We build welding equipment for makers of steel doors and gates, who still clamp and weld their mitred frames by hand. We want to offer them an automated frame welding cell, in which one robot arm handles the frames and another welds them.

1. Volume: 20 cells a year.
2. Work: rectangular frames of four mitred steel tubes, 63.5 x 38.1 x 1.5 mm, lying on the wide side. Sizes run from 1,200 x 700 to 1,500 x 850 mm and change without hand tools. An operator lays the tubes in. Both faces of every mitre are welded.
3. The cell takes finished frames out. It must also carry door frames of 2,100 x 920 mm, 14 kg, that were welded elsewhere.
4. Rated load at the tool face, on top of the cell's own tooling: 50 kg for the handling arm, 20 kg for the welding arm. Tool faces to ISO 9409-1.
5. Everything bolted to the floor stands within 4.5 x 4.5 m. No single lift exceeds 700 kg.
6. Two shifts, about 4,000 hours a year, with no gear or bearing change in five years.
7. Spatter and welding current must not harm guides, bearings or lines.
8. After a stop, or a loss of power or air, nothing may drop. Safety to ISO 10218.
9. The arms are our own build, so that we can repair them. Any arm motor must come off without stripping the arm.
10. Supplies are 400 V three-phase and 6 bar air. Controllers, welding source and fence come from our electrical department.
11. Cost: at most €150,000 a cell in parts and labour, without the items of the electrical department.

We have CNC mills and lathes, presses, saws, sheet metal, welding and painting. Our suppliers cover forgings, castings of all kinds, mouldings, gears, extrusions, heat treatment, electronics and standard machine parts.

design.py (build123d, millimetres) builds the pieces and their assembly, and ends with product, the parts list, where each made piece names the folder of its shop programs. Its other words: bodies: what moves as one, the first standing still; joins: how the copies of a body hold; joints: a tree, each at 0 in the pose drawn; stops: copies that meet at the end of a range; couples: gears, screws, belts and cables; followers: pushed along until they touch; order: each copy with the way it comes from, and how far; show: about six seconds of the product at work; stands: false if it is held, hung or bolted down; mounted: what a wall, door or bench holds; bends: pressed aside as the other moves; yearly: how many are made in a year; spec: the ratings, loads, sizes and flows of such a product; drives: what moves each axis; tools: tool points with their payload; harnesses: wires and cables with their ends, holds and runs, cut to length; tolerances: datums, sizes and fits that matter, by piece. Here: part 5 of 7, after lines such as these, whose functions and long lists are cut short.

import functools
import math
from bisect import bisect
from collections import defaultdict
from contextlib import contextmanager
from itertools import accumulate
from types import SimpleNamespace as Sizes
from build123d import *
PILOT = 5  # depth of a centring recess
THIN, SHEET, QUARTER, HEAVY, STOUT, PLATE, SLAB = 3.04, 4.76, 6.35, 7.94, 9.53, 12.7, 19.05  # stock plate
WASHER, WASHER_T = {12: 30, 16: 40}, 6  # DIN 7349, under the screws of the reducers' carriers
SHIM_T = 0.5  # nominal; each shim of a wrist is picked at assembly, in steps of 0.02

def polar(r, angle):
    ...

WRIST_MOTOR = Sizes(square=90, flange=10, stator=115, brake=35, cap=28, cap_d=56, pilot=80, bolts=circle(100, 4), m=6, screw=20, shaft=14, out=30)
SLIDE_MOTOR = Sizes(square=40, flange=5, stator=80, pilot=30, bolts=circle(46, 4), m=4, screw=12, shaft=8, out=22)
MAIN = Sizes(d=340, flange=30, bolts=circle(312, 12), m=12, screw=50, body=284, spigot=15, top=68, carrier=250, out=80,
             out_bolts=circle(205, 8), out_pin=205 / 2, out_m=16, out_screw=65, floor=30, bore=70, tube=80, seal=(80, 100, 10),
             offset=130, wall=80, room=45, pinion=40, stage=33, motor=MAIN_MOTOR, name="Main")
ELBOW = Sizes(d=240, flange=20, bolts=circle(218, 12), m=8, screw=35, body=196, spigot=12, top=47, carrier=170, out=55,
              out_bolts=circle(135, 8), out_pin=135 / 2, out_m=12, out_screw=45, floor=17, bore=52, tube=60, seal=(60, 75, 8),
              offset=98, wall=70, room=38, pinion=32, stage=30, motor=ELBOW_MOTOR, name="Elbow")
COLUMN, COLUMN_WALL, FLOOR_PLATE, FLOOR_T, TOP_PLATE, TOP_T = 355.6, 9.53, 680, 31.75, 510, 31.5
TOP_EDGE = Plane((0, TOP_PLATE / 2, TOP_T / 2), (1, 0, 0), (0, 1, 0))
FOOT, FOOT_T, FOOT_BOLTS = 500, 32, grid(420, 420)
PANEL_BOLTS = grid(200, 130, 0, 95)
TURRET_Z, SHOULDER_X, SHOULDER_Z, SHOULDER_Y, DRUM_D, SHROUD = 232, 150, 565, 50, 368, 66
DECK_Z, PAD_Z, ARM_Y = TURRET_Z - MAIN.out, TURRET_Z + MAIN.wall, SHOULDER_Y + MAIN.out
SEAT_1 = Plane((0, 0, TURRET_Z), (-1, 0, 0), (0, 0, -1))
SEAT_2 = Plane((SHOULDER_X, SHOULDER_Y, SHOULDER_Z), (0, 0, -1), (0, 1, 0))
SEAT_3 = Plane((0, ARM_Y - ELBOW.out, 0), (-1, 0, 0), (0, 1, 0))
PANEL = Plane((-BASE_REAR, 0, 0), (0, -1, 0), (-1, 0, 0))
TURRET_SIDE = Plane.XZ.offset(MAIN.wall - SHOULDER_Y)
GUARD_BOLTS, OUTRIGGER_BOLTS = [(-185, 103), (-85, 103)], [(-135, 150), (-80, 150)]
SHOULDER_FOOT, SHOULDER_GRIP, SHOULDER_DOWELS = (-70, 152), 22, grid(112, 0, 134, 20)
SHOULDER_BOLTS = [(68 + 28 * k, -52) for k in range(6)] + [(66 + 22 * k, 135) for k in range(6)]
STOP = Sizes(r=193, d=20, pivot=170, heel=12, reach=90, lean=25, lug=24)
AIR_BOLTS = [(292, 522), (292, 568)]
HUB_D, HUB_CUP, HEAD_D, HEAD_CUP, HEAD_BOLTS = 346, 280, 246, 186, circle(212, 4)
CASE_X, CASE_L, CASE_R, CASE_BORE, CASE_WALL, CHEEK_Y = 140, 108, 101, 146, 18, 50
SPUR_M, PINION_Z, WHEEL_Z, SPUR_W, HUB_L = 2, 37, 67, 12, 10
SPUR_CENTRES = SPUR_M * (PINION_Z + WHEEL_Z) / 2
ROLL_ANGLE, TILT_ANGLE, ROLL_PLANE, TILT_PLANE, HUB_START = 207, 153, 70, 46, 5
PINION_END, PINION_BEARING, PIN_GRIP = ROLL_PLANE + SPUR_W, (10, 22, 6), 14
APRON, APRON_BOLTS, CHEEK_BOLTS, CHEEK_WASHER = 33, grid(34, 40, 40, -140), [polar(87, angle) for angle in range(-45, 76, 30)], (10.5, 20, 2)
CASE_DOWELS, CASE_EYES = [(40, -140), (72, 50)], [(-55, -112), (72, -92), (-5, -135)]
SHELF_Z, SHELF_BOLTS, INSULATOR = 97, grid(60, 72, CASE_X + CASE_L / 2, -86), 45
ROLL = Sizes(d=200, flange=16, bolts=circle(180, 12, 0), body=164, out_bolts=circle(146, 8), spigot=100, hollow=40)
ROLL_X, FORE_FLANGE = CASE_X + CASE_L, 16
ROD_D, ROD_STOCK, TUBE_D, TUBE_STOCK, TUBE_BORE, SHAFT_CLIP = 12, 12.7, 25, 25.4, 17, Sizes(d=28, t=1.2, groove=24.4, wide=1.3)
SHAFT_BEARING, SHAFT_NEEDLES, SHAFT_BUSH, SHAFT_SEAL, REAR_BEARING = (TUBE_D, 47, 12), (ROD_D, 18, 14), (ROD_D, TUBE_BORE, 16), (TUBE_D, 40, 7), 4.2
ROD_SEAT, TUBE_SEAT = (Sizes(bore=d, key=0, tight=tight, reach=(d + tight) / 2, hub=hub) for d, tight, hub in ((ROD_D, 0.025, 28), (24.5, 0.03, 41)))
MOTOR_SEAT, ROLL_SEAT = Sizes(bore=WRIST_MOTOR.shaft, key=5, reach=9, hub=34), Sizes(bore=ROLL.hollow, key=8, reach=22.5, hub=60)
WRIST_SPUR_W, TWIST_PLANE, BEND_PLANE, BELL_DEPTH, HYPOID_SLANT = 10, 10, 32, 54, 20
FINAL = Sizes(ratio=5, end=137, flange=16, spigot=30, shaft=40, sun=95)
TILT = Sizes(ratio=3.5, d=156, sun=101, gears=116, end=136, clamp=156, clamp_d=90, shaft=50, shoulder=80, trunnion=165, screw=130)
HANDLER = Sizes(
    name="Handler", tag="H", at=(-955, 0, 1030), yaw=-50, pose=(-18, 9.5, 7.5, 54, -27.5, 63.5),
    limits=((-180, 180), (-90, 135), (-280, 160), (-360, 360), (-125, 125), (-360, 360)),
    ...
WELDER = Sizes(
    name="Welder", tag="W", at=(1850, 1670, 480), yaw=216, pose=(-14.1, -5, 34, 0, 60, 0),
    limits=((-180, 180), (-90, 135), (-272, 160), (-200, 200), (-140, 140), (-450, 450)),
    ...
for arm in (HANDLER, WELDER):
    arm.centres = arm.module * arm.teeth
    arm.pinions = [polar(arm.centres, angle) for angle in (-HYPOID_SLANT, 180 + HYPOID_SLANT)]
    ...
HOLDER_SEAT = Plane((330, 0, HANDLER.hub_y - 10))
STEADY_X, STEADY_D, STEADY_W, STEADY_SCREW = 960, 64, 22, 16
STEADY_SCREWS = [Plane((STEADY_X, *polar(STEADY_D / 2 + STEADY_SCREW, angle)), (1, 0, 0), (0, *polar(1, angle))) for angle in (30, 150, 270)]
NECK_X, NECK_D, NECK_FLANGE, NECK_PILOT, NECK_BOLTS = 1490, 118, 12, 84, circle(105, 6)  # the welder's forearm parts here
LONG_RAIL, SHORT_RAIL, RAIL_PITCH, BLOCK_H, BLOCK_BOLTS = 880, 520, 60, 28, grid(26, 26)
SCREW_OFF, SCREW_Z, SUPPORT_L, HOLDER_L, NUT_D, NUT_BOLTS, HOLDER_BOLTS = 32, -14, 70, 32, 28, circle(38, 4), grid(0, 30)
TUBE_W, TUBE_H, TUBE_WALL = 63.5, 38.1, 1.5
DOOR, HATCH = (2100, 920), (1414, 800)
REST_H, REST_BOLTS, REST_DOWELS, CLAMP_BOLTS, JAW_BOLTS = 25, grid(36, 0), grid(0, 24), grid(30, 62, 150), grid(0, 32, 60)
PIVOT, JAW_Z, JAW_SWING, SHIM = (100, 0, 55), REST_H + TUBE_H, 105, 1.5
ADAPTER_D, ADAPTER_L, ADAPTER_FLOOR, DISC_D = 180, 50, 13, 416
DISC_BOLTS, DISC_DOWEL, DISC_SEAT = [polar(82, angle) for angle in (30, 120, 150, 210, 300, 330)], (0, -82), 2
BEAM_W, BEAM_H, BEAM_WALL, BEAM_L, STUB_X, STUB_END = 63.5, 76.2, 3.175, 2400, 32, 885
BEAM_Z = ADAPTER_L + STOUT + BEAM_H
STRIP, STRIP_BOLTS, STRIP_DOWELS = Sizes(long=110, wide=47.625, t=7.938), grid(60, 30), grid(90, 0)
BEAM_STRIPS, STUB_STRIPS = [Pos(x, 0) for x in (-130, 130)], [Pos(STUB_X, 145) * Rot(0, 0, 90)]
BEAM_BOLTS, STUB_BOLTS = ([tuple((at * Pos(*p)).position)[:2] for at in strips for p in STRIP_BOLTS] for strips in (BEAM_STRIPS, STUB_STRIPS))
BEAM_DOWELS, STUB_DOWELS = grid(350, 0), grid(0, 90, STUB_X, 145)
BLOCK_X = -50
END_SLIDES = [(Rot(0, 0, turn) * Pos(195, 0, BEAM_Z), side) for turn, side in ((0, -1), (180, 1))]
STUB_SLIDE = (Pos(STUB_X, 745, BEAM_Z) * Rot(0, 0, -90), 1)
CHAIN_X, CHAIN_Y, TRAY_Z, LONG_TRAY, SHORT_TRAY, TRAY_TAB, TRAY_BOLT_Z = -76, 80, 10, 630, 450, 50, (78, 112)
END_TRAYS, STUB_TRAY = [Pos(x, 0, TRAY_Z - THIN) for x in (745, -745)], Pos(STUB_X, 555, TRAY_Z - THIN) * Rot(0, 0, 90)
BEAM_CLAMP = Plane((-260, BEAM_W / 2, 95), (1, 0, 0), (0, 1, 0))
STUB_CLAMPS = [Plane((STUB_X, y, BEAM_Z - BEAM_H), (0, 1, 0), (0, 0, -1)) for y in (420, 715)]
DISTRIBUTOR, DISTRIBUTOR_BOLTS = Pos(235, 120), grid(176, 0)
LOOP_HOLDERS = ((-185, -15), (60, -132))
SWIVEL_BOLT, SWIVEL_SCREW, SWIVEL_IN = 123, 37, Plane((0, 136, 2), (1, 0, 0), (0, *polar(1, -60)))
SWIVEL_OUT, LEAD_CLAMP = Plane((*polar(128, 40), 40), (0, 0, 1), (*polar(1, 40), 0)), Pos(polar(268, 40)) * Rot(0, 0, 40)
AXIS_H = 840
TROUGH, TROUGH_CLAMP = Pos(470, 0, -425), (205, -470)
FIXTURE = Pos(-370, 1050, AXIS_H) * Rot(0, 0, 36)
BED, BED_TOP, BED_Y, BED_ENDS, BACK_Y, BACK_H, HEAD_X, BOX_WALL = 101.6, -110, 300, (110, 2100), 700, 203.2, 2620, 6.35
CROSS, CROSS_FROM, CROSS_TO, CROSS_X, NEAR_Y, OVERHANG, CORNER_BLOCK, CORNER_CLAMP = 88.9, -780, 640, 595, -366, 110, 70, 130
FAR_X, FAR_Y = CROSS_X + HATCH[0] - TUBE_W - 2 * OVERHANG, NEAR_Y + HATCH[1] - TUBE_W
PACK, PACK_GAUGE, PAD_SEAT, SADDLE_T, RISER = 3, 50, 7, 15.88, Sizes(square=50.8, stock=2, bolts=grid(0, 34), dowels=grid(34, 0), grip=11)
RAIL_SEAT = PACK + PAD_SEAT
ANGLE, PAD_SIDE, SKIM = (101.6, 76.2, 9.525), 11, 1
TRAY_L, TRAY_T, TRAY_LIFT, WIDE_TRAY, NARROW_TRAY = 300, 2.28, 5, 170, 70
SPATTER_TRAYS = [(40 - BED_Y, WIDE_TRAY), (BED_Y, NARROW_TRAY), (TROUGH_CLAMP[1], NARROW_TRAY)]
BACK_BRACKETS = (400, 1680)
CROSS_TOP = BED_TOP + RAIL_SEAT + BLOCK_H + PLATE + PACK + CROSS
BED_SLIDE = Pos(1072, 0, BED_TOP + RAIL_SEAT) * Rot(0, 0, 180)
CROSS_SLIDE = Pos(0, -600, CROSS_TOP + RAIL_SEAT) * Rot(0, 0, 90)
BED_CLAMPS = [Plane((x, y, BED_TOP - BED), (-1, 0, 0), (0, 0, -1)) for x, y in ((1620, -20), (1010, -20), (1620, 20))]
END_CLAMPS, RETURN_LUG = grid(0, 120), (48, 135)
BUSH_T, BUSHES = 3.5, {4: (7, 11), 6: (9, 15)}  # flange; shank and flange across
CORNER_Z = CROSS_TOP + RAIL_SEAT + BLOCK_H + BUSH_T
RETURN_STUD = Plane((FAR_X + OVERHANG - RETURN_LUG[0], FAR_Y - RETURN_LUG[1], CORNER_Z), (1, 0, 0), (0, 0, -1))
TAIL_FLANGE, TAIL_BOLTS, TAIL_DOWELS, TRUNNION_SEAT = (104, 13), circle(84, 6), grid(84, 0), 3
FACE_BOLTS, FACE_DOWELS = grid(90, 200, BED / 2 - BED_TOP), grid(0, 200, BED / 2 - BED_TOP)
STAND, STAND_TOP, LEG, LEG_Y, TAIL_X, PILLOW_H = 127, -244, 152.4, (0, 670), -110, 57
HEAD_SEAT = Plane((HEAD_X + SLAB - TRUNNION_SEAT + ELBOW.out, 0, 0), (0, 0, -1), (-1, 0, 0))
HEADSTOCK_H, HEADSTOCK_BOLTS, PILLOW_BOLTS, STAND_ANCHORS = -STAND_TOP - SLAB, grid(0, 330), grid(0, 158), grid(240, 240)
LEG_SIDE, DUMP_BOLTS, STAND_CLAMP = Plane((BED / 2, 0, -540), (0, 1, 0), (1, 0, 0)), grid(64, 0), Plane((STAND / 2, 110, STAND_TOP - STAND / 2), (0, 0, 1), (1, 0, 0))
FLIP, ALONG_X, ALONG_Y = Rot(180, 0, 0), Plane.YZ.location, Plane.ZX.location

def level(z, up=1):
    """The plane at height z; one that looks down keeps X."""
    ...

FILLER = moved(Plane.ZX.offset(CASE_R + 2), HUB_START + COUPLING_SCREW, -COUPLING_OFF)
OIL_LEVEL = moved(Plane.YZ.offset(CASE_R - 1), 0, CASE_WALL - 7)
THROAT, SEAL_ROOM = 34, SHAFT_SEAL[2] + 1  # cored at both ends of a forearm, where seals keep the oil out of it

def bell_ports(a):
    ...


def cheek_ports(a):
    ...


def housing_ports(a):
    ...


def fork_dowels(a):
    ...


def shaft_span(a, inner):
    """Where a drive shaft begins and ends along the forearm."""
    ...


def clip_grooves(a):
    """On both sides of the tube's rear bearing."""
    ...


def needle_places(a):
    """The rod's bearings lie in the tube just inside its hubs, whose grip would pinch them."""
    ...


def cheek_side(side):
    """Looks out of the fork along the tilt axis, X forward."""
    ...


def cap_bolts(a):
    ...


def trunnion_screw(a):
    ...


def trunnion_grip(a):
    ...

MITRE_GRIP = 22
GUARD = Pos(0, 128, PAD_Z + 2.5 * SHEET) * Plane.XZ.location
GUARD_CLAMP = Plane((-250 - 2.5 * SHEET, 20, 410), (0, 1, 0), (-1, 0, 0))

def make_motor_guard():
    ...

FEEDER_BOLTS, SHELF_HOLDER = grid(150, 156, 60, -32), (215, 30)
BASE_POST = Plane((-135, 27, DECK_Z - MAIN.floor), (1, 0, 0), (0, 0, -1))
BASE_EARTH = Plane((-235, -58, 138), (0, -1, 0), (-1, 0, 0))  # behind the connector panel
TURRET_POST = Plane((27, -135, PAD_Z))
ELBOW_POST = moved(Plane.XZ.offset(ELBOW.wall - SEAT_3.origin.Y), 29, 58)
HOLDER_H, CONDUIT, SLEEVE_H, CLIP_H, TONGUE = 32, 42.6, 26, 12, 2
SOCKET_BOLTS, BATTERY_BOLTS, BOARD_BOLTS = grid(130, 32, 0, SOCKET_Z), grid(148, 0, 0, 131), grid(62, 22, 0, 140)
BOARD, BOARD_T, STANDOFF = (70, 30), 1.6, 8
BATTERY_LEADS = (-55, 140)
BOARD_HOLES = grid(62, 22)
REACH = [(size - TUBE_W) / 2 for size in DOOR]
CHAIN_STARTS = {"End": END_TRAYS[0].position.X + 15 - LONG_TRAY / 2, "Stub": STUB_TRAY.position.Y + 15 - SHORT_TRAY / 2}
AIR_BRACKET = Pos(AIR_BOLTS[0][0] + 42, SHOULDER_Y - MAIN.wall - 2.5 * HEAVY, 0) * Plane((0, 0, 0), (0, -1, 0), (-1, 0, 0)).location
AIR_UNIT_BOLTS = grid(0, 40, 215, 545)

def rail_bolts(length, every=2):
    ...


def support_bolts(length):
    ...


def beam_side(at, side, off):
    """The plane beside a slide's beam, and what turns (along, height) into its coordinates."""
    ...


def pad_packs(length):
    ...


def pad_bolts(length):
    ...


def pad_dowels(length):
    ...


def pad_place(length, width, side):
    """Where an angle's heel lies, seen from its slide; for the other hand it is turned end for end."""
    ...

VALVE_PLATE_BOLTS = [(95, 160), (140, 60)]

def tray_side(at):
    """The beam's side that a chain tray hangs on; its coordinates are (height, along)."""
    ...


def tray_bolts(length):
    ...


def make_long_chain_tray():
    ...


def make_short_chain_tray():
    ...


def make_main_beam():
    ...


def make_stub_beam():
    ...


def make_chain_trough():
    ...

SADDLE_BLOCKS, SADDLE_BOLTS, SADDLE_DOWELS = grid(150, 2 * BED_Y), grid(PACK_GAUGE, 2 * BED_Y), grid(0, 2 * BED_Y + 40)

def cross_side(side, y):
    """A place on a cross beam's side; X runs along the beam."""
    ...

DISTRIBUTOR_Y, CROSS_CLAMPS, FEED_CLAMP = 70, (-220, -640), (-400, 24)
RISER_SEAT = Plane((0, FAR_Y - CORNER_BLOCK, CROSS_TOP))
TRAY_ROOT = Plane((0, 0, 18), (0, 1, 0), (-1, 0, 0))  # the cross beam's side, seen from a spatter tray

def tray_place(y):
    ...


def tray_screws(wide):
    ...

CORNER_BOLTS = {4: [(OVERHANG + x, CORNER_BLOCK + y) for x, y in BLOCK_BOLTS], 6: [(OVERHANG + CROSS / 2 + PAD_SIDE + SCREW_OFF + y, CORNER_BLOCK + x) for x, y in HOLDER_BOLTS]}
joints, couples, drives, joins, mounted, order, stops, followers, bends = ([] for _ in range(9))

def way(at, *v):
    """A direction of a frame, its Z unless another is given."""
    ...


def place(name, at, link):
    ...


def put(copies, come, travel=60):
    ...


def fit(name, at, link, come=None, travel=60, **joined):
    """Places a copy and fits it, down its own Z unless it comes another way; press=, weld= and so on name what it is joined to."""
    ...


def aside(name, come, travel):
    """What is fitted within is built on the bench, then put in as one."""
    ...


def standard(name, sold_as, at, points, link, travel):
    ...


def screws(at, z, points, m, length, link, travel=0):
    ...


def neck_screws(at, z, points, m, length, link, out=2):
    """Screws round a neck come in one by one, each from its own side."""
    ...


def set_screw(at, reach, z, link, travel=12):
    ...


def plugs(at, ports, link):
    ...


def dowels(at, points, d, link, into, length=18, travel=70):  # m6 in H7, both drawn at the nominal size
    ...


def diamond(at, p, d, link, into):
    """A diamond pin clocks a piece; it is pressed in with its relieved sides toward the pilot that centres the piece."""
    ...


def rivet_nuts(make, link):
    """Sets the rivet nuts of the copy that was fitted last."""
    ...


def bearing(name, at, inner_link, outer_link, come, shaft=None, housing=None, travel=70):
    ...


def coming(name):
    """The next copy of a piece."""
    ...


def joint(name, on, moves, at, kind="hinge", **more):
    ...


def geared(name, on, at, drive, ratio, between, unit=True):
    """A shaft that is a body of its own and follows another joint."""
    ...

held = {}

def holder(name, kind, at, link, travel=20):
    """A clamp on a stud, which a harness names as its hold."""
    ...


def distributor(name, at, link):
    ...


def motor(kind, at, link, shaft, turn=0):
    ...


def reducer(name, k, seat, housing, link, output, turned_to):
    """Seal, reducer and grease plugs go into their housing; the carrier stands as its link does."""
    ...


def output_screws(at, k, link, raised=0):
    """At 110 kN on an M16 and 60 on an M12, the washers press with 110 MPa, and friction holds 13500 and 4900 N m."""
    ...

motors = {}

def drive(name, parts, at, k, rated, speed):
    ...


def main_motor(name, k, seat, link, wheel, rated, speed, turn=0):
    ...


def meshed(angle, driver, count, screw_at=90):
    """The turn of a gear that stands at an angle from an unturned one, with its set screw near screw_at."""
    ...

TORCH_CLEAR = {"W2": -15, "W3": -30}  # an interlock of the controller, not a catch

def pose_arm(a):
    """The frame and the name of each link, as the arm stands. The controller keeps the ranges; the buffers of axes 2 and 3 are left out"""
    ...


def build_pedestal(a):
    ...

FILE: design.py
def build_main_axes(a):
    floor, turret, lower, upper = a.links[:4]
    up = [0, 0, 1]
    seats = [a.turret * SEAT_1.location, a.turret * SEAT_2.location, a.elbow * SEAT_3.location]
    arm = a.shoulder * ALONG_Y
    faces = [a.base * SEAT_1.location, arm * Pos(0, 0, SHOULDER_Y), arm * Pos(a.lower, 0, ARM_Y - ELBOW.out)]
    with aside(a.name + " base", up, 60):
        table = fit("Turntable", a.turret, turret)
        wheels = [reducer(a.axes[0], MAIN, seats[0], table, turret, floor, faces[0])]
        with aside(a.name + " base casting", [0, 0, -1], 100):
            base, pivot = fit("Base", a.base, floor), a.base * Pos(STOP.r, 0, STOP.pivot)
            stop = fit("Swing stop", pivot * Rot(-STOP.lean, 0, 0), a.axes[0] + " stop", up, 80)
            dowels(pivot * ALONG_X * Pos(0, 0, 13), [(0, 0)], 10, floor, base, 60)
        output_screws(faces[0], MAIN, floor)
        a.posts = [fit("Short tie post", a.base * BASE_POST.location, floor, travel=130), fit("Tie post", a.turret * TURRET_POST.location, turret)]
    joint(a.axes[0] + " stop", floor, a.axes[0] + " stop", pivot * ALONG_X, range=[0, 2 * STOP.lean])
    stops.extend({"joint": a.axes[0] + " stop", "at": at, "between": [stop, base]} for at in (0, 2 * STOP.lean))
    followers.append({"joint": a.axes[0] + " stop", "between": [stop, table], "pushed": True})
    dowels(a.turret * Pos(0, 0, PAD_Z), SHOULDER_DOWELS, 16, turret, table, 32)
    shoulder = fit("Shoulder", a.turret, turret)
    screws(a.turret, PAD_Z + SHOULDER_GRIP, SHOULDER_BOLTS, 12, 40, turret)
    wheels.append(reducer(a.axes[1], MAIN, seats[1], shoulder, turret, lower, faces[1]))
    fit(f"{a.name} lower arm", arm, lower)
    output_screws(faces[1], MAIN, lower, a.raised)
    with aside(a.name + " elbow", way(arm * FLIP), 60):
        housing = fit(f"{a.name} elbow", a.elbow, upper)
        wheels.append(reducer(a.axes[2], ELBOW, seats[2], housing, upper, lower, faces[2]))
    output_screws(faces[2], ELBOW, lower, a.raised)
    for n, (k, link) in enumerate(((MAIN, turret), (MAIN, turret), (ELBOW, upper))):
        main_motor(a.axes[n], k, seats[n], link, wheels[n], a.torques[n], a.speeds[n], MOTOR_TURNS[n])
    dowels(a.case, CASE_DOWELS, 10, upper, housing)
    a.case_copy = fit("Gear case", a.case, upper)
    put([place("Washer M12", a.case * Pos(*p, APRON), upper) for p in APRON_BOLTS], way(a.case))
    screws(a.case, APRON + WASHER_T, APRON_BOLTS, 12, 55, upper)
    standard("Washer M10", "ISO7089 M10", a.case * Pos(0, 0, APRON), CHEEK_BOLTS, upper, CASE_L)
    screws(a.case, APRON + CHEEK_WASHER[2], CHEEK_BOLTS, 10, 50, upper, CASE_L + 20)


MOTOR_TURNS = (180, -90, 180)


def build_forearm(a):
    """Forearm, shafts and roll reducer go into the gear case as one; then the three motors."""
    upper, fore = a.links[3:5]
    roll, bend, twist = (axis + " shaft" for axis in a.axes[3:])
    line, ahead, astern = a.case * Pos(0, 0, -CASE_X), way(a.case), way(a.case * FLIP)
    at = lambda x: line * Pos(0, 0, x)
    seat, rolled = a.case * Pos(0, 0, CASE_L), Rot(0, 0, a.pose[3])
    with aside(a.name + " forearm", ahead, 120):
        a.bell_copy = casting = fit(f"{a.name} forearm", a.forearm, fore)
        if a is WELDER:
            with aside("steady", ahead, NECK_X - STEADY_X + 30):
                steady = fit("Shaft steady", at(STEADY_X - STEADY_W / 2), fore)
                bearing("Shaft bearing", at(STEADY_X + STEADY_W / 2 - SHAFT_BEARING[2]), bend, fore, ahead, housing=steady)
            for on in STEADY_SCREWS:
                standard(f"Set screw M8x{STEADY_SCREW}", f"ISO4026 M8x{STEADY_SCREW}", a.forearm * on.location, [(0, 0)], fore, 20)
            fit("Centring ring", at(NECK_X - PILOT), fore)
            a.bell_copy = fit("Wrist neck", a.forearm, fore, ahead)
            neck_screws(at(NECK_X) * rolled * FLIP, NECK_FLANGE, NECK_BOLTS, 6, 25, fore)
        fit("Shaft seal", at(a.bell - BELL_DEPTH - SHAFT_BEARING[2] - SEAL_ROOM), fore, ahead, 90, press=a.bell_copy)
        bearing("Shaft bearing", at(a.bell - BELL_DEPTH - SHAFT_BEARING[2]), bend, fore, ahead, housing=a.bell_copy)
        with aside(a.name + " shafts", ahead, a.bell):
            tube = fit(f"{a.name} outer shaft", line, bend)
            start, end = shaft_span(a, False)
            for n in range(a.bushes):
                fit("Shaft bush", at(start + (end - start) * (n + 1) / (a.bushes + 1)), bend, travel=end - start, press=tube)
            for x, side in zip(needle_places(a), (astern, ahead)):
                fit("Shaft needle bearing", at(x), bend, side, 60, press=tube)
            a.tube_gear = fit(f"{a.name} tube gear", at(end) * FLIP, bend, ahead, press=tube)
            set_screw(line, TUBE_SEAT.reach, end - WRIST_SPUR_W - HUB_L / 2, bend)
            rod = fit(f"{a.name} inner shaft", line, twist, travel=a.bell)
            a.rod_gear = fit(f"{a.name} wrist gear", at(a.bell - TWIST_PLANE) * FLIP, twist, ahead, press=rod)
            set_screw(line, ROD_SEAT.reach, a.bell - TWIST_PLANE - WRIST_SPUR_W - HUB_L / 2, twist)
        outer, inner = clip_grooves(a)
        fit("Shaft seal", at(inner + SHAFT_CLIP.wide + SEAL_ROOM - SHAFT_SEAL[2]), fore, astern, 180, press=casting)
        fit("Shaft clip", at(inner), bend, astern, 180, snap=tube)
        bearing("Shaft bearing", at(a.fore_x + REAR_BEARING), bend, fore, astern, housing=casting, travel=180)
        fit("Shaft clip", at(outer + SHAFT_CLIP.wide - SHAFT_CLIP.t), bend, astern, 180, snap=tube)
        parts = [place(*copy) for copy in zip(a.roll.parts, (seat, seat * rolled, seat), (upper, fore, roll))]
        put(parts, astern, 170)
        neck_screws(line * rolled, a.fore_x + FORE_FLANGE, ROLL.out_bolts, 8, 30, fore)
        wheels = [fit("Roll wheel", at(CASE_X + ROLL_PLANE), roll, astern, 80)]
        set_screw(line, ROLL_SEAT.reach, CASE_X + ROLL_PLANE + SPUR_W + HUB_L / 2, roll)
        wheels.append(fit("Tilt wheel", at(CASE_X + TILT_PLANE), bend, astern, press=tube))
        set_screw(line, TUBE_SEAT.reach, CASE_X + TILT_PLANE + SPUR_W + HUB_L / 2, bend)
        coupling = fit("Coupling", at(CASE_X + HUB_START), twist, astern, clamp=rod)  # bought couplings and holders are drawn without their slits
    neck_screws(seat, ROLL.flange, ROLL.bolts, 8, 30, upper)
    geared(roll, upper, seat, a.axes[3], -a.roll.ratio, [parts[2], parts[1]])
    k = WRIST_MOTOR
    for n, pinion, angle, plane in ((3, "Roll pinion", ROLL_ANGLE, ROLL_PLANE), (4, "Tilt pinion", TILT_ANGLE, TILT_PLANE)):
        spot, shaft = a.case * Pos(*polar(SPUR_CENTRES, angle)), a.axes[n] + " rotor"
        turn = meshed(angle, WHEEL_Z, PINION_Z)
        fit("Pinion pin", spot * Pos(0, 0, PINION_END + 2) * FLIP, upper, travel=100, press=a.case_copy)
        with aside(a.axes[n] + " motor", astern, 90):
            parts = motor("Wrist", spot, upper, shaft, turn)
            gear = fit(pinion, spot * Rot(0, 0, turn) * Pos(0, 0, plane + SPUR_W) * FLIP, shaft, ahead)
            set_screw(spot * Rot(0, 0, turn), MOTOR_SEAT.reach, HUB_START + HUB_L / 2, shaft)
            bearing("Pinion end bearing", spot * Pos(0, 0, PINION_END - PINION_BEARING[2]), upper, shaft, ahead, housing=gear)
        screws(spot * FLIP, k.flange, k.bolts, k.m, k.screw, upper)
        geared(shaft, upper, spot, a.axes[n] + " shaft", -WHEEL_Z / PINION_Z, [gear, wheels[n - 3]], unit=False)
        drive(a.axes[n], parts, spot, k, a.torques[n], a.speeds[n])
    drives[-1]["with"] = a.axes[3]
    drive(a.axes[5], motor("Wrist", a.case, upper, twist), a.case, k, a.torques[5], a.speeds[5])
    drives[-1]["with"] = a.axes[3]  # it turns with axis 5 too; each shaft of the wrist is coupled to its own axis only
    screws(a.case * FLIP, k.flange, k.bolts, k.m, k.screw, upper)
    joins.append([coupling, motors[a.axes[5]].parts[1], "clamp"])
    screws(a.case * OIL_LEVEL.location, 0, [(0, 0)], 8, 12, upper)
    screws(a.case * FILLER.location, 0, [(0, 0)], 10, 12, upper)


def build_fork(a, root):
    """The fork with its two hypoid pinions, their gears, its seals and the cross shaft's inner bearing."""
    fore, astern, lag = a.links[4], way(a.fork, -1, 0, 0), a.pose[3]
    casting = fit(f"{a.name} fork", a.fork, fore)
    spots = [root * Pos(*p) * Rot(0, 0, meshed(angle + lag, a.teeth, a.teeth, lag - 90) - lag) for p, angle in zip(a.pinions, (-HYPOID_SLANT, 180 + HYPOID_SLANT))]
    shafts, pinions = [axis + " pinion" for axis in a.axes[4:]], []
    for spot, shaft, kind in zip(spots, shafts, a.sets):
        fit(f"{a.name} needle bearing", spot * Pos(0, 0, a.root - a.ring[1] / 2 - 4 - a.needles[2]), fore, astern, 110, press=casting)
        pinions.append(fit(kind + " pinion", spot, shaft, astern, 140))
        fit(f"{a.name} pinion shim", spot * Pos(0, 0, a.pinion_bearing[2]), shaft, astern, 70)
        bearing(f"{a.name} pinion bearing", spot, shaft, fore, astern, pinions[-1], casting)
        fit(f"{a.name} lock nut", spot, shaft, astern)
    for p in a.pinions:
        fit(f"{a.name} retainer", root * Pos(*p) * FLIP, fore)
        screws(root * Pos(*p) * FLIP, a.retainer[1], a.retainer_bolts, *a.retainer_screw, fore, 60)
    gears = [fit(f"{a.name} wrist gear", spots[0] * Pos(0, 0, -BEND_PLANE - WRIST_SPUR_W), shafts[0], astern, press=pinions[0]),
             fit(f"{a.name} wrist gear", spots[1] * Pos(0, 0, -TWIST_PLANE) * FLIP, shafts[1], press=pinions[1])]
    set_screw(spots[0], ROD_SEAT.reach, HUB_L / 2 - BEND_PLANE, shafts[0])
    set_screw(spots[1], ROD_SEAT.reach, -TWIST_PLANE - WRIST_SPUR_W - HUB_L / 2, shafts[1])
    left, right = (a.fork * cheek_side(side).location for side in (1, -1))
    fit("Lip seal" if a is HANDLER else "Small lip seal", left * Pos(0, 0, a.floor - a.seal[2]), fore, press=casting)
    seat = right * Pos(0, 0, a.floor - a.cheek_bearing[2])
    fit(f"{a.name} cheek seal", seat * Pos(0, 0, -SHIM_T - a.cheek_seal[2]), fore, press=casting)
    fit(f"{a.name} cheek shim", seat * Pos(0, 0, -SHIM_T), fore)
    bearing(f"{a.name} cheek bearing", seat, a.axes[5] + " cross shaft", fore, way(right), housing=casting)
    plugs(a.fork, cheek_ports(a), fore)
    return spots, shafts, pinions, gears


def build_nose(a):
    """What carries the flange goes into the tilt housing with its mitre gear; gives that gear, the joint that it follows and the flange's seat."""
    wrist, flange = a.links[5:]
    nose, back, races, width = a.tilt * ALONG_X, way(a.spindle * FLIP), f"{a.name} wrist bearing", a.bearing[2]
    link = a.axes[5] + " sun" if a is HANDLER else flange
    with aside(a.name + " nose", way(a.spindle), 90):
        if a is HANDLER:
            _, seat, shaft = parts = [place("Final reducer case", nose, wrist), place("Final reducer carrier", a.spindle, flange), place("Final reducer sun", a.spindle, link)]
            put(parts, back)
            geared(link, wrist, nose * Pos(0, 0, a.tilt_end), a.axes[5], FINAL.ratio, [shaft, seat])
        else:
            seat = shaft = fit("Welder spindle", a.spindle, flange)
            bearing(races, nose * Pos(0, 0, a.tilt_end - SHIM_T - width), flange, wrist, back, shaft, travel=120)
            fit("Welder bearing spacer", nose * Pos(0, 0, a.back + width + SHIM_T), wrist, back, 120)
            fit("Welder bearing shim", nose * Pos(0, 0, a.back + width), wrist, back)
            bearing(races, nose * Pos(0, 0, a.back), flange, wrist, back, shaft)
        fit(f"{a.name} mitre shim", a.spindle * Pos(0, 0, a.back - SHIM_T), link, back)
        mitre = fit(f"{a.name} mitre gear", a.spindle, link, back, press=shaft)
        screws(a.spindle, a.back + MITRE_GRIP, [(0, 0)], a.core_m, 30, link, 130)
    if a is HANDLER:
        screws(nose, a.tilt_end + FINAL.flange, cap_bolts(a), a.cap_m, 35, wrist, 90)
    else:
        fit("Welder bearing shim", nose * Pos(0, 0, a.tilt_end - SHIM_T), wrist)
        fit("Welder nose cap", nose * Pos(0, 0, a.tilt_end), wrist)
        screws(nose, a.tilt_end + THIN, cap_bolts(a), a.cap_m, 16, wrist)
    return mitre, link if a is HANDLER else a.axes[5], seat


def build_ring_shaft(a, side, at, link, carrier):
    """On the bench, where the press can back it, a shaft gets its ring gear and its outer bearing; then it goes into its cheek. Gives the ring."""
    with aside(f"{a.name} {carrier} with gear", way(at), 90):
        shaft = fit(f"{a.name} {carrier}", at, link)
        dowels(at * Pos(0, 0, a.web[0]), [a.ring_pin], a.m, link, shaft, a.pin_l)
        gear = fit(a.sets[side < 0] + " ring", at, link)
        screws(at, a.web[1], a.ring_bolts, a.m, 2 * a.m + 4, link)
        bearing(f"{a.name} wrist bearing", at * Pos(0, 0, a.journal), link, a.links[4], way(at), shaft=shaft)
    return gear


def close_cheek(a, side):
    fore, cover = a.links[4], a.fork * cheek_side(side).location
    fit(f"{a.name} bearing shim", cover * Pos(0, 0, a.journal + a.bearing[2]), fore)
    fit(f"{a.name} wrist cover", cover, fore)
    screws(cover, a.face + 5, a.cover_bolts, a.m, 2 * a.m + 4, fore)


def build_tilt_reducer(a, at):
    """The ring gear takes its pin on the press and is screwed to the sun; then the reducer goes over the trunnion, and its shrink disc is drawn up. Gives the ring."""
    fore, wrist, link, cover = *a.links[4:6], a.axes[4] + " sun", a.fork * cheek_side(1).location
    with aside("tilt reducer", way(cover), 100):
        _, carrier, sun = parts = [place("Tilt reducer case", cover, fore), place("Tilt reducer carrier", at, wrist), place("Tilt reducer sun", at, link)]
        put(parts, way(cover))
        fit("Tilt reducer shim", cover * Pos(0, 0, a.face), fore, way(cover * FLIP))
        with aside("tilt ring gear", way(cover * FLIP), 60):
            gear = fit(a.sets[0] + " ring", at, link)
            diamond(at * Pos(0, 0, a.web[1]), a.ring_pin, a.m, link, gear)
        screws(at * FLIP, -a.web[0], a.ring_bolts, a.m, 2 * a.m + 4, link)
    screws(cover, a.face + SHIM_T + 5, a.cover_bolts, a.m, 2 * a.m + 4, fore)
    joins.append([carrier, f"{a.name} trunnion-1", "clamp"])
    geared(link, fore, at * Pos(0, 0, TILT.sun), a.axes[4], TILT.ratio, [sun, carrier])
    return gear


def build_wrist(a):
    fore, wrist, flange = a.links[4:]
    cross, ahead, out = a.axes[5] + " cross shaft", way(a.fork, 1, 0, 0), way(a.spindle)
    root, races, tooth = a.fork * Pos(-a.root, 0, 0) * ALONG_X, f"{a.name} wrist bearing", 360 / a.mitre.teeth
    left, right = (a.tilt * cheek_side(side).location for side in (1, -1))
    right *= Rot(0, 0, (-90 - a.pose[5] - tooth / 2) % tooth)  # into mesh with the other mitre gear
    a.sets = [f"{a.name} hypoid", f"{a.name} twist"]
    plugs(a.forearm, bell_ports(a), fore)
    dowels(root, fork_dowels(a), 6, fore, a.bell_copy)
    with aside(a.name + " fork", ahead, 60):
        spots, shafts, pinions, gears = build_fork(a, root)
    size = f"M{a.fork_m}x{a.fork_screw}"
    standard("Sunk screw " + size, "ISO10642 " + size, root * Pos(0, 0, a.root - a.slot), a.fork_bolts, fore, a.fork_screw + 2)
    with aside(a.name + " tilt housing", ahead, 160):
        housing = fit(f"{a.name} tilt housing", a.tilt, wrist)
        plugs(a.tilt, housing_ports(a), wrist)
        mitre = fit(f"{a.name} mitre gear", right, cross, press=f"{a.name} cross shaft-1")  # held through the open nose until its shaft is in
        fit(f"{a.name} mitre shim", right * Pos(0, 0, a.back - SHIM_T), cross)
        fit(f"{a.name} bearing shim", right * Pos(0, 0, a.back - SHIM_T), wrist)
        bearing(races, right * Pos(0, 0, a.back), cross, wrist, way(right), housing=housing)
    dowels(left * Pos(0, 0, a.half - 3), a.core_pins, a.core_pin, wrist, housing, a.pin_l)
    if a is HANDLER:
        fit("Handler trunnion", left, wrist)
    else:
        tilt_ring = build_ring_shaft(a, 1, left, wrist, "trunnion")
    screws(left, a.half - 3 + trunnion_grip(a), a.core_bolts, a.core_m, trunnion_screw(a), wrist)
    twist_ring = build_ring_shaft(a, -1, right, cross, "cross shaft")
    screws(right, a.back + MITRE_GRIP, [(0, 0)], a.core_m, 30, cross)
    if a is HANDLER:
        tilt_ring = build_tilt_reducer(a, left)
    else:
        close_cheek(a, 1)
    close_cheek(a, -1)
    driven, follows, seat = build_nose(a)
    if a is HANDLER:
        put([place("Swivel rotor", a.tool, flange), place("Swivel stator", a.swivel, wrist)], out, 120)
        screws(left, a.half + 5, [(SWIVEL_BOLT, 0)], 5, 10, wrist)
    else:
        dowels(a.tool * Pos(0, 0, 3 - a.flange_t), a.hub_pins, a.core_pin, flange, seat, a.pin_l)
    with aside(a.name + " flange with pins", out, 90):  # on the press, so that the force passes no bearing
        face = fit(f"{a.name} flange", a.tool, flange)
        diamond(a.tool, a.tool_pin, a.tool_m, flange, face)
        if a is HANDLER:  # its six screws hold 700 N m by friction, for a peak of 400
            diamond(a.tool * Pos(0, 0, 3 - a.flange_t) * FLIP, *a.hub_pins, a.core_pin, flange, face)
    screws(a.tool, -a.flange_bore[1], a.hub_bolts, a.core_m, 25 if a is HANDLER else 20, flange)
    geared(shafts[0], fore, spots[0], a.axes[4] + " sun" * (a is HANDLER), a.hypoid, [pinions[0], tilt_ring])
    geared(a.axes[4] + " shaft", fore, root * Pos(0, 0, -BELL_DEPTH), shafts[0], -1, [a.tube_gear, gears[0]], unit=False)
    geared(cross, wrist, right * Pos(0, 0, a.half), follows, -1, [mitre, driven], unit=False)
    geared(shafts[1], fore, spots[1], cross, a.hypoid, [pinions[1], twist_ring])
    geared(a.axes[5] + " shaft", fore, root * Pos(0, 0, -BELL_DEPTH), shafts[1], -1, [a.rod_gear, gears[1]], unit=False)


def build_panel(a):
    panel = a.base * PANEL.location
    back = panel * Pos(0, BATTERY_LEADS[1]) * Rot(0, 180, 0)
    with aside(a.name + " panel", way(panel), 60):
        fit("Connector panel", panel, "floor")
        put([place("Board standoff", back * Pos(*p), "floor") for p in BOARD_HOLES], way(back))
        screws(panel, SHEET, BOARD_BOLTS, 3, 8, "floor")
        a.board = fit("Backup board", back * Pos(0, 0, STANDOFF), "floor")
        screws(back, STANDOFF + BOARD_T, BOARD_HOLES, 3, 6, "floor")
        a.socket = fit("Robot socket", panel * Pos(0, 0, SHEET), "floor")
        a.battery = fit("Battery box", panel * Pos(0, 0, SHEET), "floor")
        screws(panel, SHEET + 4, SOCKET_BOLTS + BATTERY_BOLTS, 4, 10, "floor")
    screws(panel, SHEET, PANEL_BOLTS, 6, 16, "floor")


def build_arm(a):
    """The arm is built and wired on a stand that leaves its base open below, and then lifted onto its pedestal."""
    pose_arm(a)
    build_pedestal(a)
    turret, lower, upper = a.links[1:4]
    with aside(a.name, [0, 0, 1], 30):
        build_main_axes(a)
        build_forearm(a)
        build_wrist(a)
        a.posts += [fit("Short tie post", a.shoulder * ALONG_Y * a.post.location, lower, travel=220), fit("Long tie post", a.elbow * ELBOW_POST.location, upper)]
        a.earths = [screws(at, 2, [(0, 0)], 8, 16, link, 220)[0] for at, link in ((a.base * BASE_EARTH.location, "floor"), (a.shoulder * ALONG_Y * a.earth_seat.location, lower))]
        build_panel(a)
    neck_screws(a.base, FOOT_T - 2, FOOT_BOLTS, 20, 60, "floor", out=0.6)
    fit("Motor guard", a.turret * GUARD, turret, [0, 0, 1], 320)
    screws(a.turret, PAD_Z + SHEET, GUARD_BOLTS, 8, 20, turret)
    rivet_nuts(make_motor_guard, turret)
    fit(f"{a.name} outrigger", a.turret * Pos(0, 0, PAD_Z), turret, way(a.turret, 0, 1, 0))
    screws(a.turret, PAD_Z + HEAVY, OUTRIGGER_BOLTS, 8, 20, turret)
    put([place("Insulator", a.shelf * Pos(*p, -STOUT - INSULATOR), upper) for p in SHELF_BOLTS], way(a.shelf))
    fit("Elbow shelf", a.shelf * Pos(0, 0, -STOUT), upper)
    screws(a.shelf, 0, SHELF_BOLTS, 8, 20, upper)
    a.cover = a.shoulder * ALONG_Y * Pos(a.lower, 0, a.head_y)
    fit("Head cover", a.cover, lower)
    screws(a.cover, HEAVY, HEAD_BOLTS, 8, 20, lower)
    tip = a.turret * Pos(SHOULDER_X, a.hub_y + 8 + 2.5 * HEAVY, SHOULDER_Z) * ALONG_Y * Rot(0, 0, 22)
    if a is HANDLER:
        holder("guard", "Hose clamp", a.turret * GUARD_CLAMP.location, turret)
        holder("H arm", "Conduit holder", a.shoulder * ALONG_Y * HOLDER_SEAT.location, lower)
    else:
        holder("pedestal", "Conduit holder", a.base * Pos(0, 0, -TOP_T) * TOP_EDGE.location, "floor")
    holder(a.tag + " shoulder", "Conduit holder", tip, turret)
    holder(a.tag + " head", "Conduit holder", a.cover * Pos(0, 0, HEAVY), lower)


def guide(at, length, spots, on, moves, screw=20):
    """A rail with its blocks, which slide onto a short one from the motor's end."""
    fit("Long rail" if length == LONG_RAIL else "Short rail", at, on)
    screws(at, 10, rail_bolts(length), 4, screw, on)
    for x in spots:
        fit("Guide block", at * Pos(x, 0), moves, *((way(at, 1, 0, 0), length - x + 35) if length == LONG_RAIL else (way(at, -1, 0, 0), x + 35)))


def slide(name, at, side, length, width, x, travel, on, plug_up=False, **interlock):
    """Ball screw, supports and motor beside a beam; the nut stands x along the rail."""
    line, shaft = at * Pos(0, side * (width / 2 + SCREW_OFF), SCREW_Z) * ALONG_X, name + " screw"
    nut_at, motor_at = line * Pos(0, 0, x + HOLDER_L / 2), line * Pos(0, 0, -SUPPORT_L) * Rot(0, 0, 90 if plug_up else 90 - 90 * side)
    with aside(name + " drive", way(at, 0, side, 0), 30):
        parts = [place("Long ball screw" if length == LONG_RAIL else "Short ball screw", line, shaft), place("Ball nut", nut_at, name)]
        put(parts, way(line))
        fit("Nut holder", nut_at, name, way(line * FLIP), length + 60)
        screws(nut_at, 10, NUT_BOLTS, 5, 20, name)
        fit("Drive support", line, on, way(line * FLIP))
        fit("End support", line * Pos(0, 0, length), on)
        fit("Slide coupling", line * Pos(0, 0, -58.05), shaft, way(line * FLIP), clamp=[parts[0], coming("Slide motor rotor")])
        unit = motor("Slide", motor_at, on, shaft)
        screws(motor_at * Rot(0, 0, 90) * FLIP, SLIDE_MOTOR.flange, SLIDE_MOTOR.bolts, 4, SLIDE_MOTOR.screw, on, 120)
    face, laid_on = beam_side(at, side, width / 2)
    screws(face.location, 2 * SCREW_OFF, laid_on(support_bolts(length)), 6, 80 if width == BEAM_W else 70, on)
    joint(name, on, name, at * Pos(x, 0, 10) * ALONG_X, "slide", range=travel, **interlock)
    geared(shaft, on, line, name, -360 / 5, parts)
    drive(name, unit, motor_at, SLIDE_MOTOR, 500, 100)  # 0.48 N m on a lead of 5 gives 540 N
    return at * Pos(x, side * (width / 2 + SCREW_OFF), BLOCK_H)


clamps = {}


def station(name, at, link, carrier, kind="Clamp", opened=0):
    """A rest and a toggle clamp on top of a plate."""
    dowels(at, REST_DOWELS, 6, link, carrier, travel=20)
    fit("Rest", at, link)
    screws(at, 14, REST_BOLTS, 6, 25, link)
    swung = at * Pos(PIVOT) * Rot(0, opened, 0) * Pos(PIVOT).inverse()
    parts = [place(kind + " body", at, link), place(kind + " arm", swung, name)]
    put(parts, way(at))
    screws(at, 8, CLAMP_BOLTS, 6, 20, link)
    joint(name, link, name, at * Pos(PIVOT) * ALONG_Y, range=[-opened, JAW_SWING - opened])
    drives.append({"joint": name, "by": parts, "rated": 60, "peak": 60, "speed": 120, "brake": True})  # the rod lock holds it at any angle; shut, its toggle also lies past centre
    clamps[name] = Sizes(body=parts[0], at=at, open=JAW_SWING - opened, arm=swung, jaw="Long jaw" if opened else "Jaw")


def work_frame(kind, size, at, on, jaws, first={}):
    """Four mitred tubes, tacked together and laid on the rests; the jaws shut on them."""
    link, tubes = kind.lower() + " frame", []
    with aside(link, way(at), 120):
        for n in range(4):
            side = at * Rot(0, 0, 90 * n) * Pos(0, (size[1 - n % 2] - TUBE_W) / 2, TUBE_H / 2)
            tubes.append(fit(f"{kind} {'rail' if n % 2 else 'stile'}", side, link, weld=tubes[-1:] + tubes[:n == 3]))
    for name in jaws:  # in use the jaws stay on their arms and swing open for the frame
        fit("Jaw shim", clamps[name].arm * Pos(0, 0, JAW_Z), name)
        fit(clamps[name].jaw, clamps[name].arm * Pos(0, 0, JAW_Z), name)
        screws(clamps[name].arm, JAW_Z + STOUT, JAW_BOLTS, 6, 25, name)
    joint(link, on, link, at, "slide", range=[0, 70], loose=True, after={name: clamps[name].open for name in jaws} | first)

def build_gripper():
    hub, link, turret = HANDLER.tool, HANDLER.links[6], HANDLER.links[1]
    bracket = HANDLER.turret * AIR_BRACKET
    fit("Air unit bracket", bracket, turret, way(bracket * FLIP))
    screws(HANDLER.turret * TURRET_SIDE.location, HEAVY, AIR_BOLTS, 8, 20, turret)
    fit("Air service unit", bracket, turret, way(bracket * FLIP), 130)
    screws(bracket * Rot(0, 180, 0), 6, [(-x, y) for x, y in AIR_UNIT_BOLTS], 6, 12, turret)
    fit("Gripper adapter", hub, link)
    screws(hub, ADAPTER_FLOOR, HANDLER.tool_bolts, 10, 25, link)
    set_screw(hub, ADAPTER_D / 2, SWIVEL_SCREW, link, 20)
    dowels(hub * Pos(0, 0, ADAPTER_L), [DISC_DOWEL], 8, link, "Gripper adapter-1")
    fit("Hub disc", hub * Pos(0, 0, ADAPTER_L), link)
    screws(hub, ADAPTER_L + STOUT, DISC_BOLTS, 8, 25, link)
    deck = hub * Pos(0, 0, ADAPTER_L + STOUT)
    fit("Valve plate", deck, link)
    screws(deck, QUARTER, VALVE_PLATE_BOLTS, 6, 16, link)
    holder("lead", "Hose clamp", deck * LEAD_CLAMP * FLIP, link)
    distributor("gripper", deck * DISTRIBUTOR * Pos(0, 0, QUARTER), link)
    holder("shelf", "Conduit holder", HANDLER.shelf * Pos(SHELF_HOLDER) * Rot(0, 0, 70), HANDLER.links[3])
    holder("wrist", "Conduit holder", HANDLER.tilt * cheek_side(1).offset(TILT.trunnion).location, HANDLER.links[5])
    dowels(deck, BEAM_DOWELS + STUB_DOWELS, 8, link, "Hub disc-1")
    for beam, strips, bolts in ((make_main_beam, BEAM_STRIPS, BEAM_BOLTS), (make_stub_beam, STUB_STRIPS, STUB_BOLTS)):
        with aside(beam.title.lower(), way(hub), 60):
            fit(beam.title, hub, link)
            for at in strips:  # pushed in from the end, before the rivet nuts stand in their way
                fit("Backing strip", deck * at * Pos(0, 0, BEAM_WALL), link, way(hub * at, math.copysign(1, at.position.X), 0, 0), BEAM_L / 2)
            rivet_nuts(beam, link)
        screws(deck, BEAM_WALL + STRIP.t, bolts, 8, 20, link, 90)
    for at, length in (*((at, LONG_TRAY) for at in END_TRAYS), (STUB_TRAY, SHORT_TRAY)):
        tray = make_long_chain_tray if length == LONG_TRAY else make_short_chain_tray
        fit(tray.title, hub * at, link, way(hub * at, 0, 1, 0))
        rivet_nuts(tray, link)
        screws(hub * tray_side(at).location, THIN, tray_bolts(length), 6, 16, link)
    holder("beam", "Hose clamp", hub * BEAM_CLAMP.location, link)
    for k, on in enumerate(STUB_CLAMPS):
        holder(f"stub {k}", "Cable clamp", hub * on.location, link)
    top = BEAM_Z + BLOCK_H
    slides = (("right", *END_SLIDES[0], LONG_RAIL, Pos(REACH[0], 0, top), [-570, 70]),
              ("left", *END_SLIDES[1], LONG_RAIL, Pos(-REACH[0], 0, top) * Rot(0, 0, 180), [-570, 70]),
              ("stub", *STUB_SLIDE, SHORT_RAIL, Pos(STUB_X, REACH[1], top) * Rot(0, 0, 90), [-260, 90]))
    for name, at, side, length, carriage, travel in slides:
        x, moves = (at.inverse() * carriage * Pos(BLOCK_X, 0)).position.X, name + " slide"
        guide(hub * at, length, [x], link, moves)
        nut = slide(moves, hub * at, side, length, BEAM_W, x, travel, link, plug_up=name != "stub")
        hand = -1 if name == "left" else 1
        kind, y, (tail, tab) = "Stub" if name == "stub" else "End", hand * CHAIN_Y, (hub * carriage * Pos(u, hand * v) for u, v in LOOP_HOLDERS)
        fixed = hub * carriage * Pos(CHAIN_STARTS[kind] - REACH[name == "stub"], y, TRAY_Z - top)
        chain = fit(kind + " energy chain", fixed, link, way(hub), 180)
        table = fit("Carriage", hub * carriage * level(PLATE * (hand < 0), hand).location, moves, way(hub))
        screws(hub * carriage * Pos(BLOCK_X, 0), PLATE, BLOCK_BOLTS, 4, 18, moves)
        screws(nut, PLATE, HOLDER_BOLTS, 6, 25, moves)
        station(name + " jaw", hub * carriage * Pos(0, 0, PLATE), moves, table)
        holder(name + " tray", "Hose clamp", fixed * Pos(0, 0, TONGUE), link)
        holder(name + " carriage", "Sleeve holder", hub * carriage * Pos(CHAIN_X, y, -TONGUE) * FLIP, moves, 45)
        bends.append([chain, held[name + " carriage"]["by"]])
        holder(name + " tail", "Sleeve holder", tail * Pos(0, 0, PLATE) * Rot(0, 0, 90), moves)
        holder(name + " tab", "Sleeve holder", tab * FLIP, moves)
    work_frame("Door", DOOR, hub * Pos(0, 0, top + PLATE + REST_H), link, [s[0] + " jaw" for s in slides])


HEAD_STAND_X = HEAD_SEAT.origin.X + ELBOW.wall / 2
DUMP_SEAT = FIXTURE * Pos(HEAD_STAND_X, 0) * LEG_SIDE.location


def build_stands():
    up, head_x = [0, 0, 1], HEAD_STAND_X
    for x in (TAIL_X, head_x):
        legs = []
        for y in LEG_Y:
            mounted.append(fit("Stand foot", FIXTURE * Pos(x, y, -AXIS_H), "floor"))
            legs.append(fit("Stand leg", FIXTURE * Pos(x, y), "floor", weld=mounted[-1]))
        fit("Stand beam", FIXTURE * Pos(x, 0), "floor", weld=legs)
    post = fit("Tail post", FIXTURE * Pos(TAIL_X, 0), "floor", weld="Stand beam-1")
    fit("Gusset", FIXTURE * Pos(TAIL_X - PLATE / 2, CROSS / 2, STAND_TOP) * ALONG_X, "floor", way(FIXTURE, 0, 1, 0), weld=[post, "Stand beam-1"])
    fit("Tail pad", FIXTURE * Pos(TAIL_X, 0, -PILLOW_H - PACK - SLAB), "floor", weld=post)
    fit("Head pad", FIXTURE * Pos(head_x, 0, STAND_TOP), "floor", weld="Stand beam-2")
    fit("Dump valve", DUMP_SEAT, "floor")
    screws(DUMP_SEAT, 6, DUMP_BOLTS, 6, 12, "floor", 50)
    holder("stand", "Hose clamp", FIXTURE * Pos(head_x, 0) * STAND_CLAMP.location, "floor")
    seat = FIXTURE * HEAD_SEAT.location
    housing = fit("Headstock", seat, "floor", up)
    screws(FIXTURE * Pos(head_x, 0), 33 - HEADSTOCK_H, HEADSTOCK_BOLTS, 16, 50, "floor")
    joint("turnover", "floor", "bed", seat * FLIP, range=[-180, 180], after=TORCH_CLEAR)
    main_motor("turnover", ELBOW, seat, "floor", reducer("turnover", ELBOW, seat, housing, "floor", "bed", seat), 1800, 60)


def bolt_pad(name, at, length, link, beam, heel=Pos()):
    """A rail pad is shimmed level and straight, screwed down and dowelled; `at` is its slide's frame."""
    put([place("Pad shim", at * Pos(x, 0, -RAIL_SEAT), link) for x in pad_packs(length)], way(at))
    fit(name, at * heel, link, way(at), 90)
    screws(at, ANGLE[2] - PAD_SEAT, pad_bolts(length), 6, 20, link)
    dowels(at * Pos(0, 0, -9.5), pad_dowels(length), 6, link, beam)


def top_cross_beam(x, side, link, beam):
    """A cross beam gets its rail pad and its riser."""
    at, seat = FIXTURE * Pos(x, 0) * CROSS_SLIDE, FIXTURE * Pos(x, 0) * RISER_SEAT.location
    bolt_pad("Short rail pad", at, SHORT_RAIL, link, beam, pad_place(SHORT_RAIL, CROSS, side))
    fit("Riser shim", seat, link)
    fit("Corner riser", seat * Pos(0, 0, PACK), link)
    screws(seat, PACK + RISER.grip, RISER.bolts, 6, 20, link, 60)
    dowels(seat * Pos(0, 0, PACK), RISER.dowels, 6, link, beam)


def build_bed():
    ahead, astern, seat = way(FIXTURE, 1, 0, 0), way(FIXTURE, -1, 0, 0), FIXTURE * HEAD_SEAT.location
    tail, face = FIXTURE * Plane((0, 0, 0), (0, 0, -1), (-1, 0, 0)).location, ELBOW.out - TRUNNION_SEAT
    with aside("bed", astern, 14):
        ends = [fit("Bed end", FIXTURE * Pos(BED_ENDS[0], 0), "bed")]
        beams = [fit("Bed beam", FIXTURE * Pos(0, y), "bed", weld=ends[0]) for y in (-BED_Y, BED_Y)]
        ends.append(fit("Bed end", FIXTURE * Pos(BED_ENDS[1], 0), "bed", weld=beams))
        fit("Back beam", FIXTURE, "bed", weld=[fit("Back bracket", FIXTURE * Pos(x, 0), "bed", weld=beams[1]) for x in BACK_BRACKETS])
        fit("Chain trough", FIXTURE * TROUGH, "bed", way(FIXTURE, 0, -1, 0), weld=beams[0])
        necks = [fit(name, FIXTURE, "bed", weld=end) for name, end in zip(("Tail neck", "Head neck"), ends)]
        cheek = fit("Tail plate", tail * Pos(0, 0, -SLAB), "bed", weld=necks[0])
        flange = fit("Neck flange", seat * Pos(0, 0, face + SLAB + PACK), "bed", ahead, weld=necks[1])
        head = fit("Cross beam", FIXTURE * Pos(FAR_X, 0), "bed", weld=[fit("Cross beam stool", FIXTURE * Pos(FAR_X, y), "bed", weld=beam) for y, beam in zip((-BED_Y, BED_Y), beams)])
        put([place("Neck shim", seat * Pos(*p, face + SLAB), "bed") for p in FACE_BOLTS], ahead)
        fit("Face plate", seat * Pos(0, 0, face), "bed", ahead)
        screws(seat, face + 2 * SLAB + PACK, FACE_BOLTS, 16, 40, "bed")
        dowels(seat * Pos(0, 0, face + SLAB + PACK / 2), FACE_DOWELS, 16, "bed", flange, 32)
        journal = fit("Tail shaft", tail, "bed")
        screws(tail, TAIL_FLANGE[1], TAIL_BOLTS, 8, 30, "bed")
        dowels(tail, TAIL_DOWELS, 8, "bed", cheek)
    rivet_nuts(make_chain_trough, "bed")
    screws(seat, face + SLAB, ELBOW.out_bolts, ELBOW.out_m, 35, "bed")
    fit("Pillow block shim", FIXTURE * Pos(TAIL_X, 0, -PILLOW_H - PACK), "floor", astern, 90)
    parts = [place("Pillow block", FIXTURE * Pos(TAIL_X, 0), "floor"), place("Pillow block ring", tail * Pos(0, 0, -TAIL_X - 25), "bed")]
    put(parts, astern, 90)
    joins.append([parts[1], journal, "clamp"])
    screws(FIXTURE * Pos(TAIL_X, 0), 21 - PILLOW_H, PILLOW_BOLTS, 16, 40, "floor")
    bolt_pad("Long rail pad", FIXTURE * Pos(0, -BED_Y) * BED_SLIDE, LONG_RAIL, "bed", beams[0], pad_place(LONG_RAIL, BED, -1))
    bolt_pad("Back rail pad", FIXTURE * Pos(0, BED_Y) * BED_SLIDE, LONG_RAIL, "bed", beams[1])
    top_cross_beam(FAR_X, 1, "bed", head)


def corner_plate(name, corner, inward, across, link, sizes):
    """The plate with a pair of bushes for each screw, then its two stations; gives their names."""
    hand, top = inward * across, corner * Pos(0, 0, PLATE)
    bolts = {m: [(inward * x, across * y) for x, y in CORNER_BOLTS[m]] for m in sizes}
    with aside(name + " corner", [0, 0, 1], 30):
        table = fit("Corner plate", corner * Plane((0, 0, PLATE * (hand < 0)), (inward, 0, 0), (0, 0, hand)).location, link)
        for m, p in ((m, p) for m in sizes for p in bolts[m]):
            for at in (top * Pos(*p), corner * Pos(*p) * FLIP):
                fit(f"Insulating bush M{m}", at, link, travel=10, press=table)
    for m, length in sizes.items():
        screws(top, BUSH_T, bolts[m], m, length, link)
    station(name + " stile jaw", top * Pos(inward * CORNER_CLAMP, 0) * Rot(0, 0, -90 * across), link, table, "Fixture clamp")
    station(name + " rail jaw", top * Pos(0, across * CORNER_CLAMP) * Rot(0, 0, 90 + 90 * inward), link, table, "Fixture clamp", 78 * (hand < 0))
    return [name + " stile jaw", name + " rail jaw"]


def build_fixture():
    spots = sorted({BED_SLIDE.position.X - CROSS_X - x for x, _ in SADDLE_BLOCKS})
    for y in (-BED_Y, BED_Y):
        guide(FIXTURE * Pos(0, y) * BED_SLIDE, LONG_RAIL, spots, "bed", "length slide", 16)
    nut = slide("length slide", FIXTURE * Pos(0, -BED_Y) * BED_SLIDE, -1, LONG_RAIL, BED + 2 * PAD_SIDE, spots[0], [-370, 275], "bed", after=TORCH_CLEAR)
    jaws, fixed, saddle = [], FIXTURE * TROUGH * Pos(*TROUGH_CLAMP, THIN) * Rot(0, 0, 180), FIXTURE * Pos(CROSS_X, 0, CROSS_TOP - CROSS)
    chain = fit("Bed energy chain", fixed, "bed", travel=400)
    with aside("travelling beam", [0, 0, 1], 60):
        fit("Saddle", saddle * Pos(0, 0, -PACK - SADDLE_T), "length slide")
        put([place("Pad shim", saddle * Pos(0, y, -PACK) * Rot(0, 0, 90), "length slide") for y in (-BED_Y, BED_Y)], [0, 0, 1])
        tail = fit("Cross beam", FIXTURE * Pos(CROSS_X, 0), "length slide")
        screws(saddle * FLIP, PACK + PLATE, SADDLE_BOLTS, 6, 25, "length slide")
        dowels(saddle * FLIP * Pos(0, 0, PACK), SADDLE_DOWELS, 6, "length slide", tail)
    screws(saddle, -PACK, [(x + u, y + v) for x, y in SADDLE_BLOCKS for u, v in BLOCK_BOLTS], 4, 18, "length slide")
    screws(nut, PLATE, HOLDER_BOLTS, 6, 25, "length slide")
    top_cross_beam(CROSS_X, -1, "length slide", tail)
    for y, wide in SPATTER_TRAYS:
        at = FIXTURE * Pos(CROSS_X, 0) * tray_place(y)
        fit("Wide spatter tray" if wide == WIDE_TRAY else "Narrow spatter tray", at, "length slide", way(at, -1, 0, 0))
        screws(at * TRAY_ROOT.location, TRAY_T, tray_screws(wide), 6, 10, "length slide")
    holder("trough", "Hose clamp", fixed * Pos(0, 0, TONGUE), "bed")
    holder("saddle", "Hose clamp", saddle * Pos(0, TROUGH_CLAMP[1], -TONGUE) * Rot(0, 180, 0), "length slide")
    bends.append([chain, held["saddle"]["by"]])
    holder("feed", "Hose clamp", FIXTURE * Pos(CROSS_X, 0, FEED_CLAMP[1]) * cross_side(-1, FEED_CLAMP[0]).location, "length slide")
    for k, on in enumerate(BED_CLAMPS):
        holder(f"bed {k}", "Cable clamp" if k == 2 else "Hose clamp", FIXTURE * Pos(0, -BED_Y) * on.location, "bed")
    for name, (_, y) in zip(("bed end", "return"), END_CLAMPS):
        holder(name, "Hose clamp", FIXTURE * Pos(BED_ENDS[1], y, BED_TOP), "bed")
    for end, x, inward, beam in (("tail", CROSS_X, 1, "length slide"), ("head", FAR_X, -1, "bed")):
        at, moves, spot = FIXTURE * Pos(x, 0) * CROSS_SLIDE, end + " width slide", NEAR_Y + CORNER_BLOCK - CROSS_SLIDE.position.Y
        guide(at, SHORT_RAIL, [spot], beam, moves, 16)
        slide(moves, at, -inward, SHORT_RAIL, CROSS + 2 * PAD_SIDE, spot, [-174, 176], beam, after=TORCH_CLEAR)
        distributor(end, FIXTURE * Pos(x, 0) * cross_side(-inward, DISTRIBUTOR_Y).location, beam)
        for k, y in enumerate(CROSS_CLAMPS):
            holder(f"{end} {k}", "Cable clamp", FIXTURE * Pos(x, 0) * cross_side(-inward, y).location, beam)
        for row, y, across, link, sizes in (("front", NEAR_Y, 1, moves, {4: 25, 6: 30}), ("back", FAR_Y, -1, beam, {4: 25})):
            jaws += corner_plate(f"{end} {row}", FIXTURE * Pos(x - inward * OVERHANG, y, CORNER_Z), inward, across, link, sizes)
    screws(FIXTURE * RETURN_STUD.location, 3, [(0, 0)], 8, 16, "bed")
    # Frames of 1044 to 1689 by 624 to 974 fit (over 1620 long, from 690 wide), and the gripper takes each of them. It also carries
    # longer ones, such as the door's, which this bed is too short to take
    # To unload, the head jaws open and the length slide brings the frame 140 toward the tail, into the
    # handler's reach; the gripper comes down with its slides 70 out and its jaws 10 degrees open, runs them in and clamps.
    middle = FIXTURE * Pos((CROSS_X + FAR_X) / 2, (NEAR_Y + FAR_Y) / 2, CORNER_Z + PLATE + REST_H)
    work_frame("Hatch", HATCH, middle, "bed", jaws, {"W1": -45, "W2": -20})
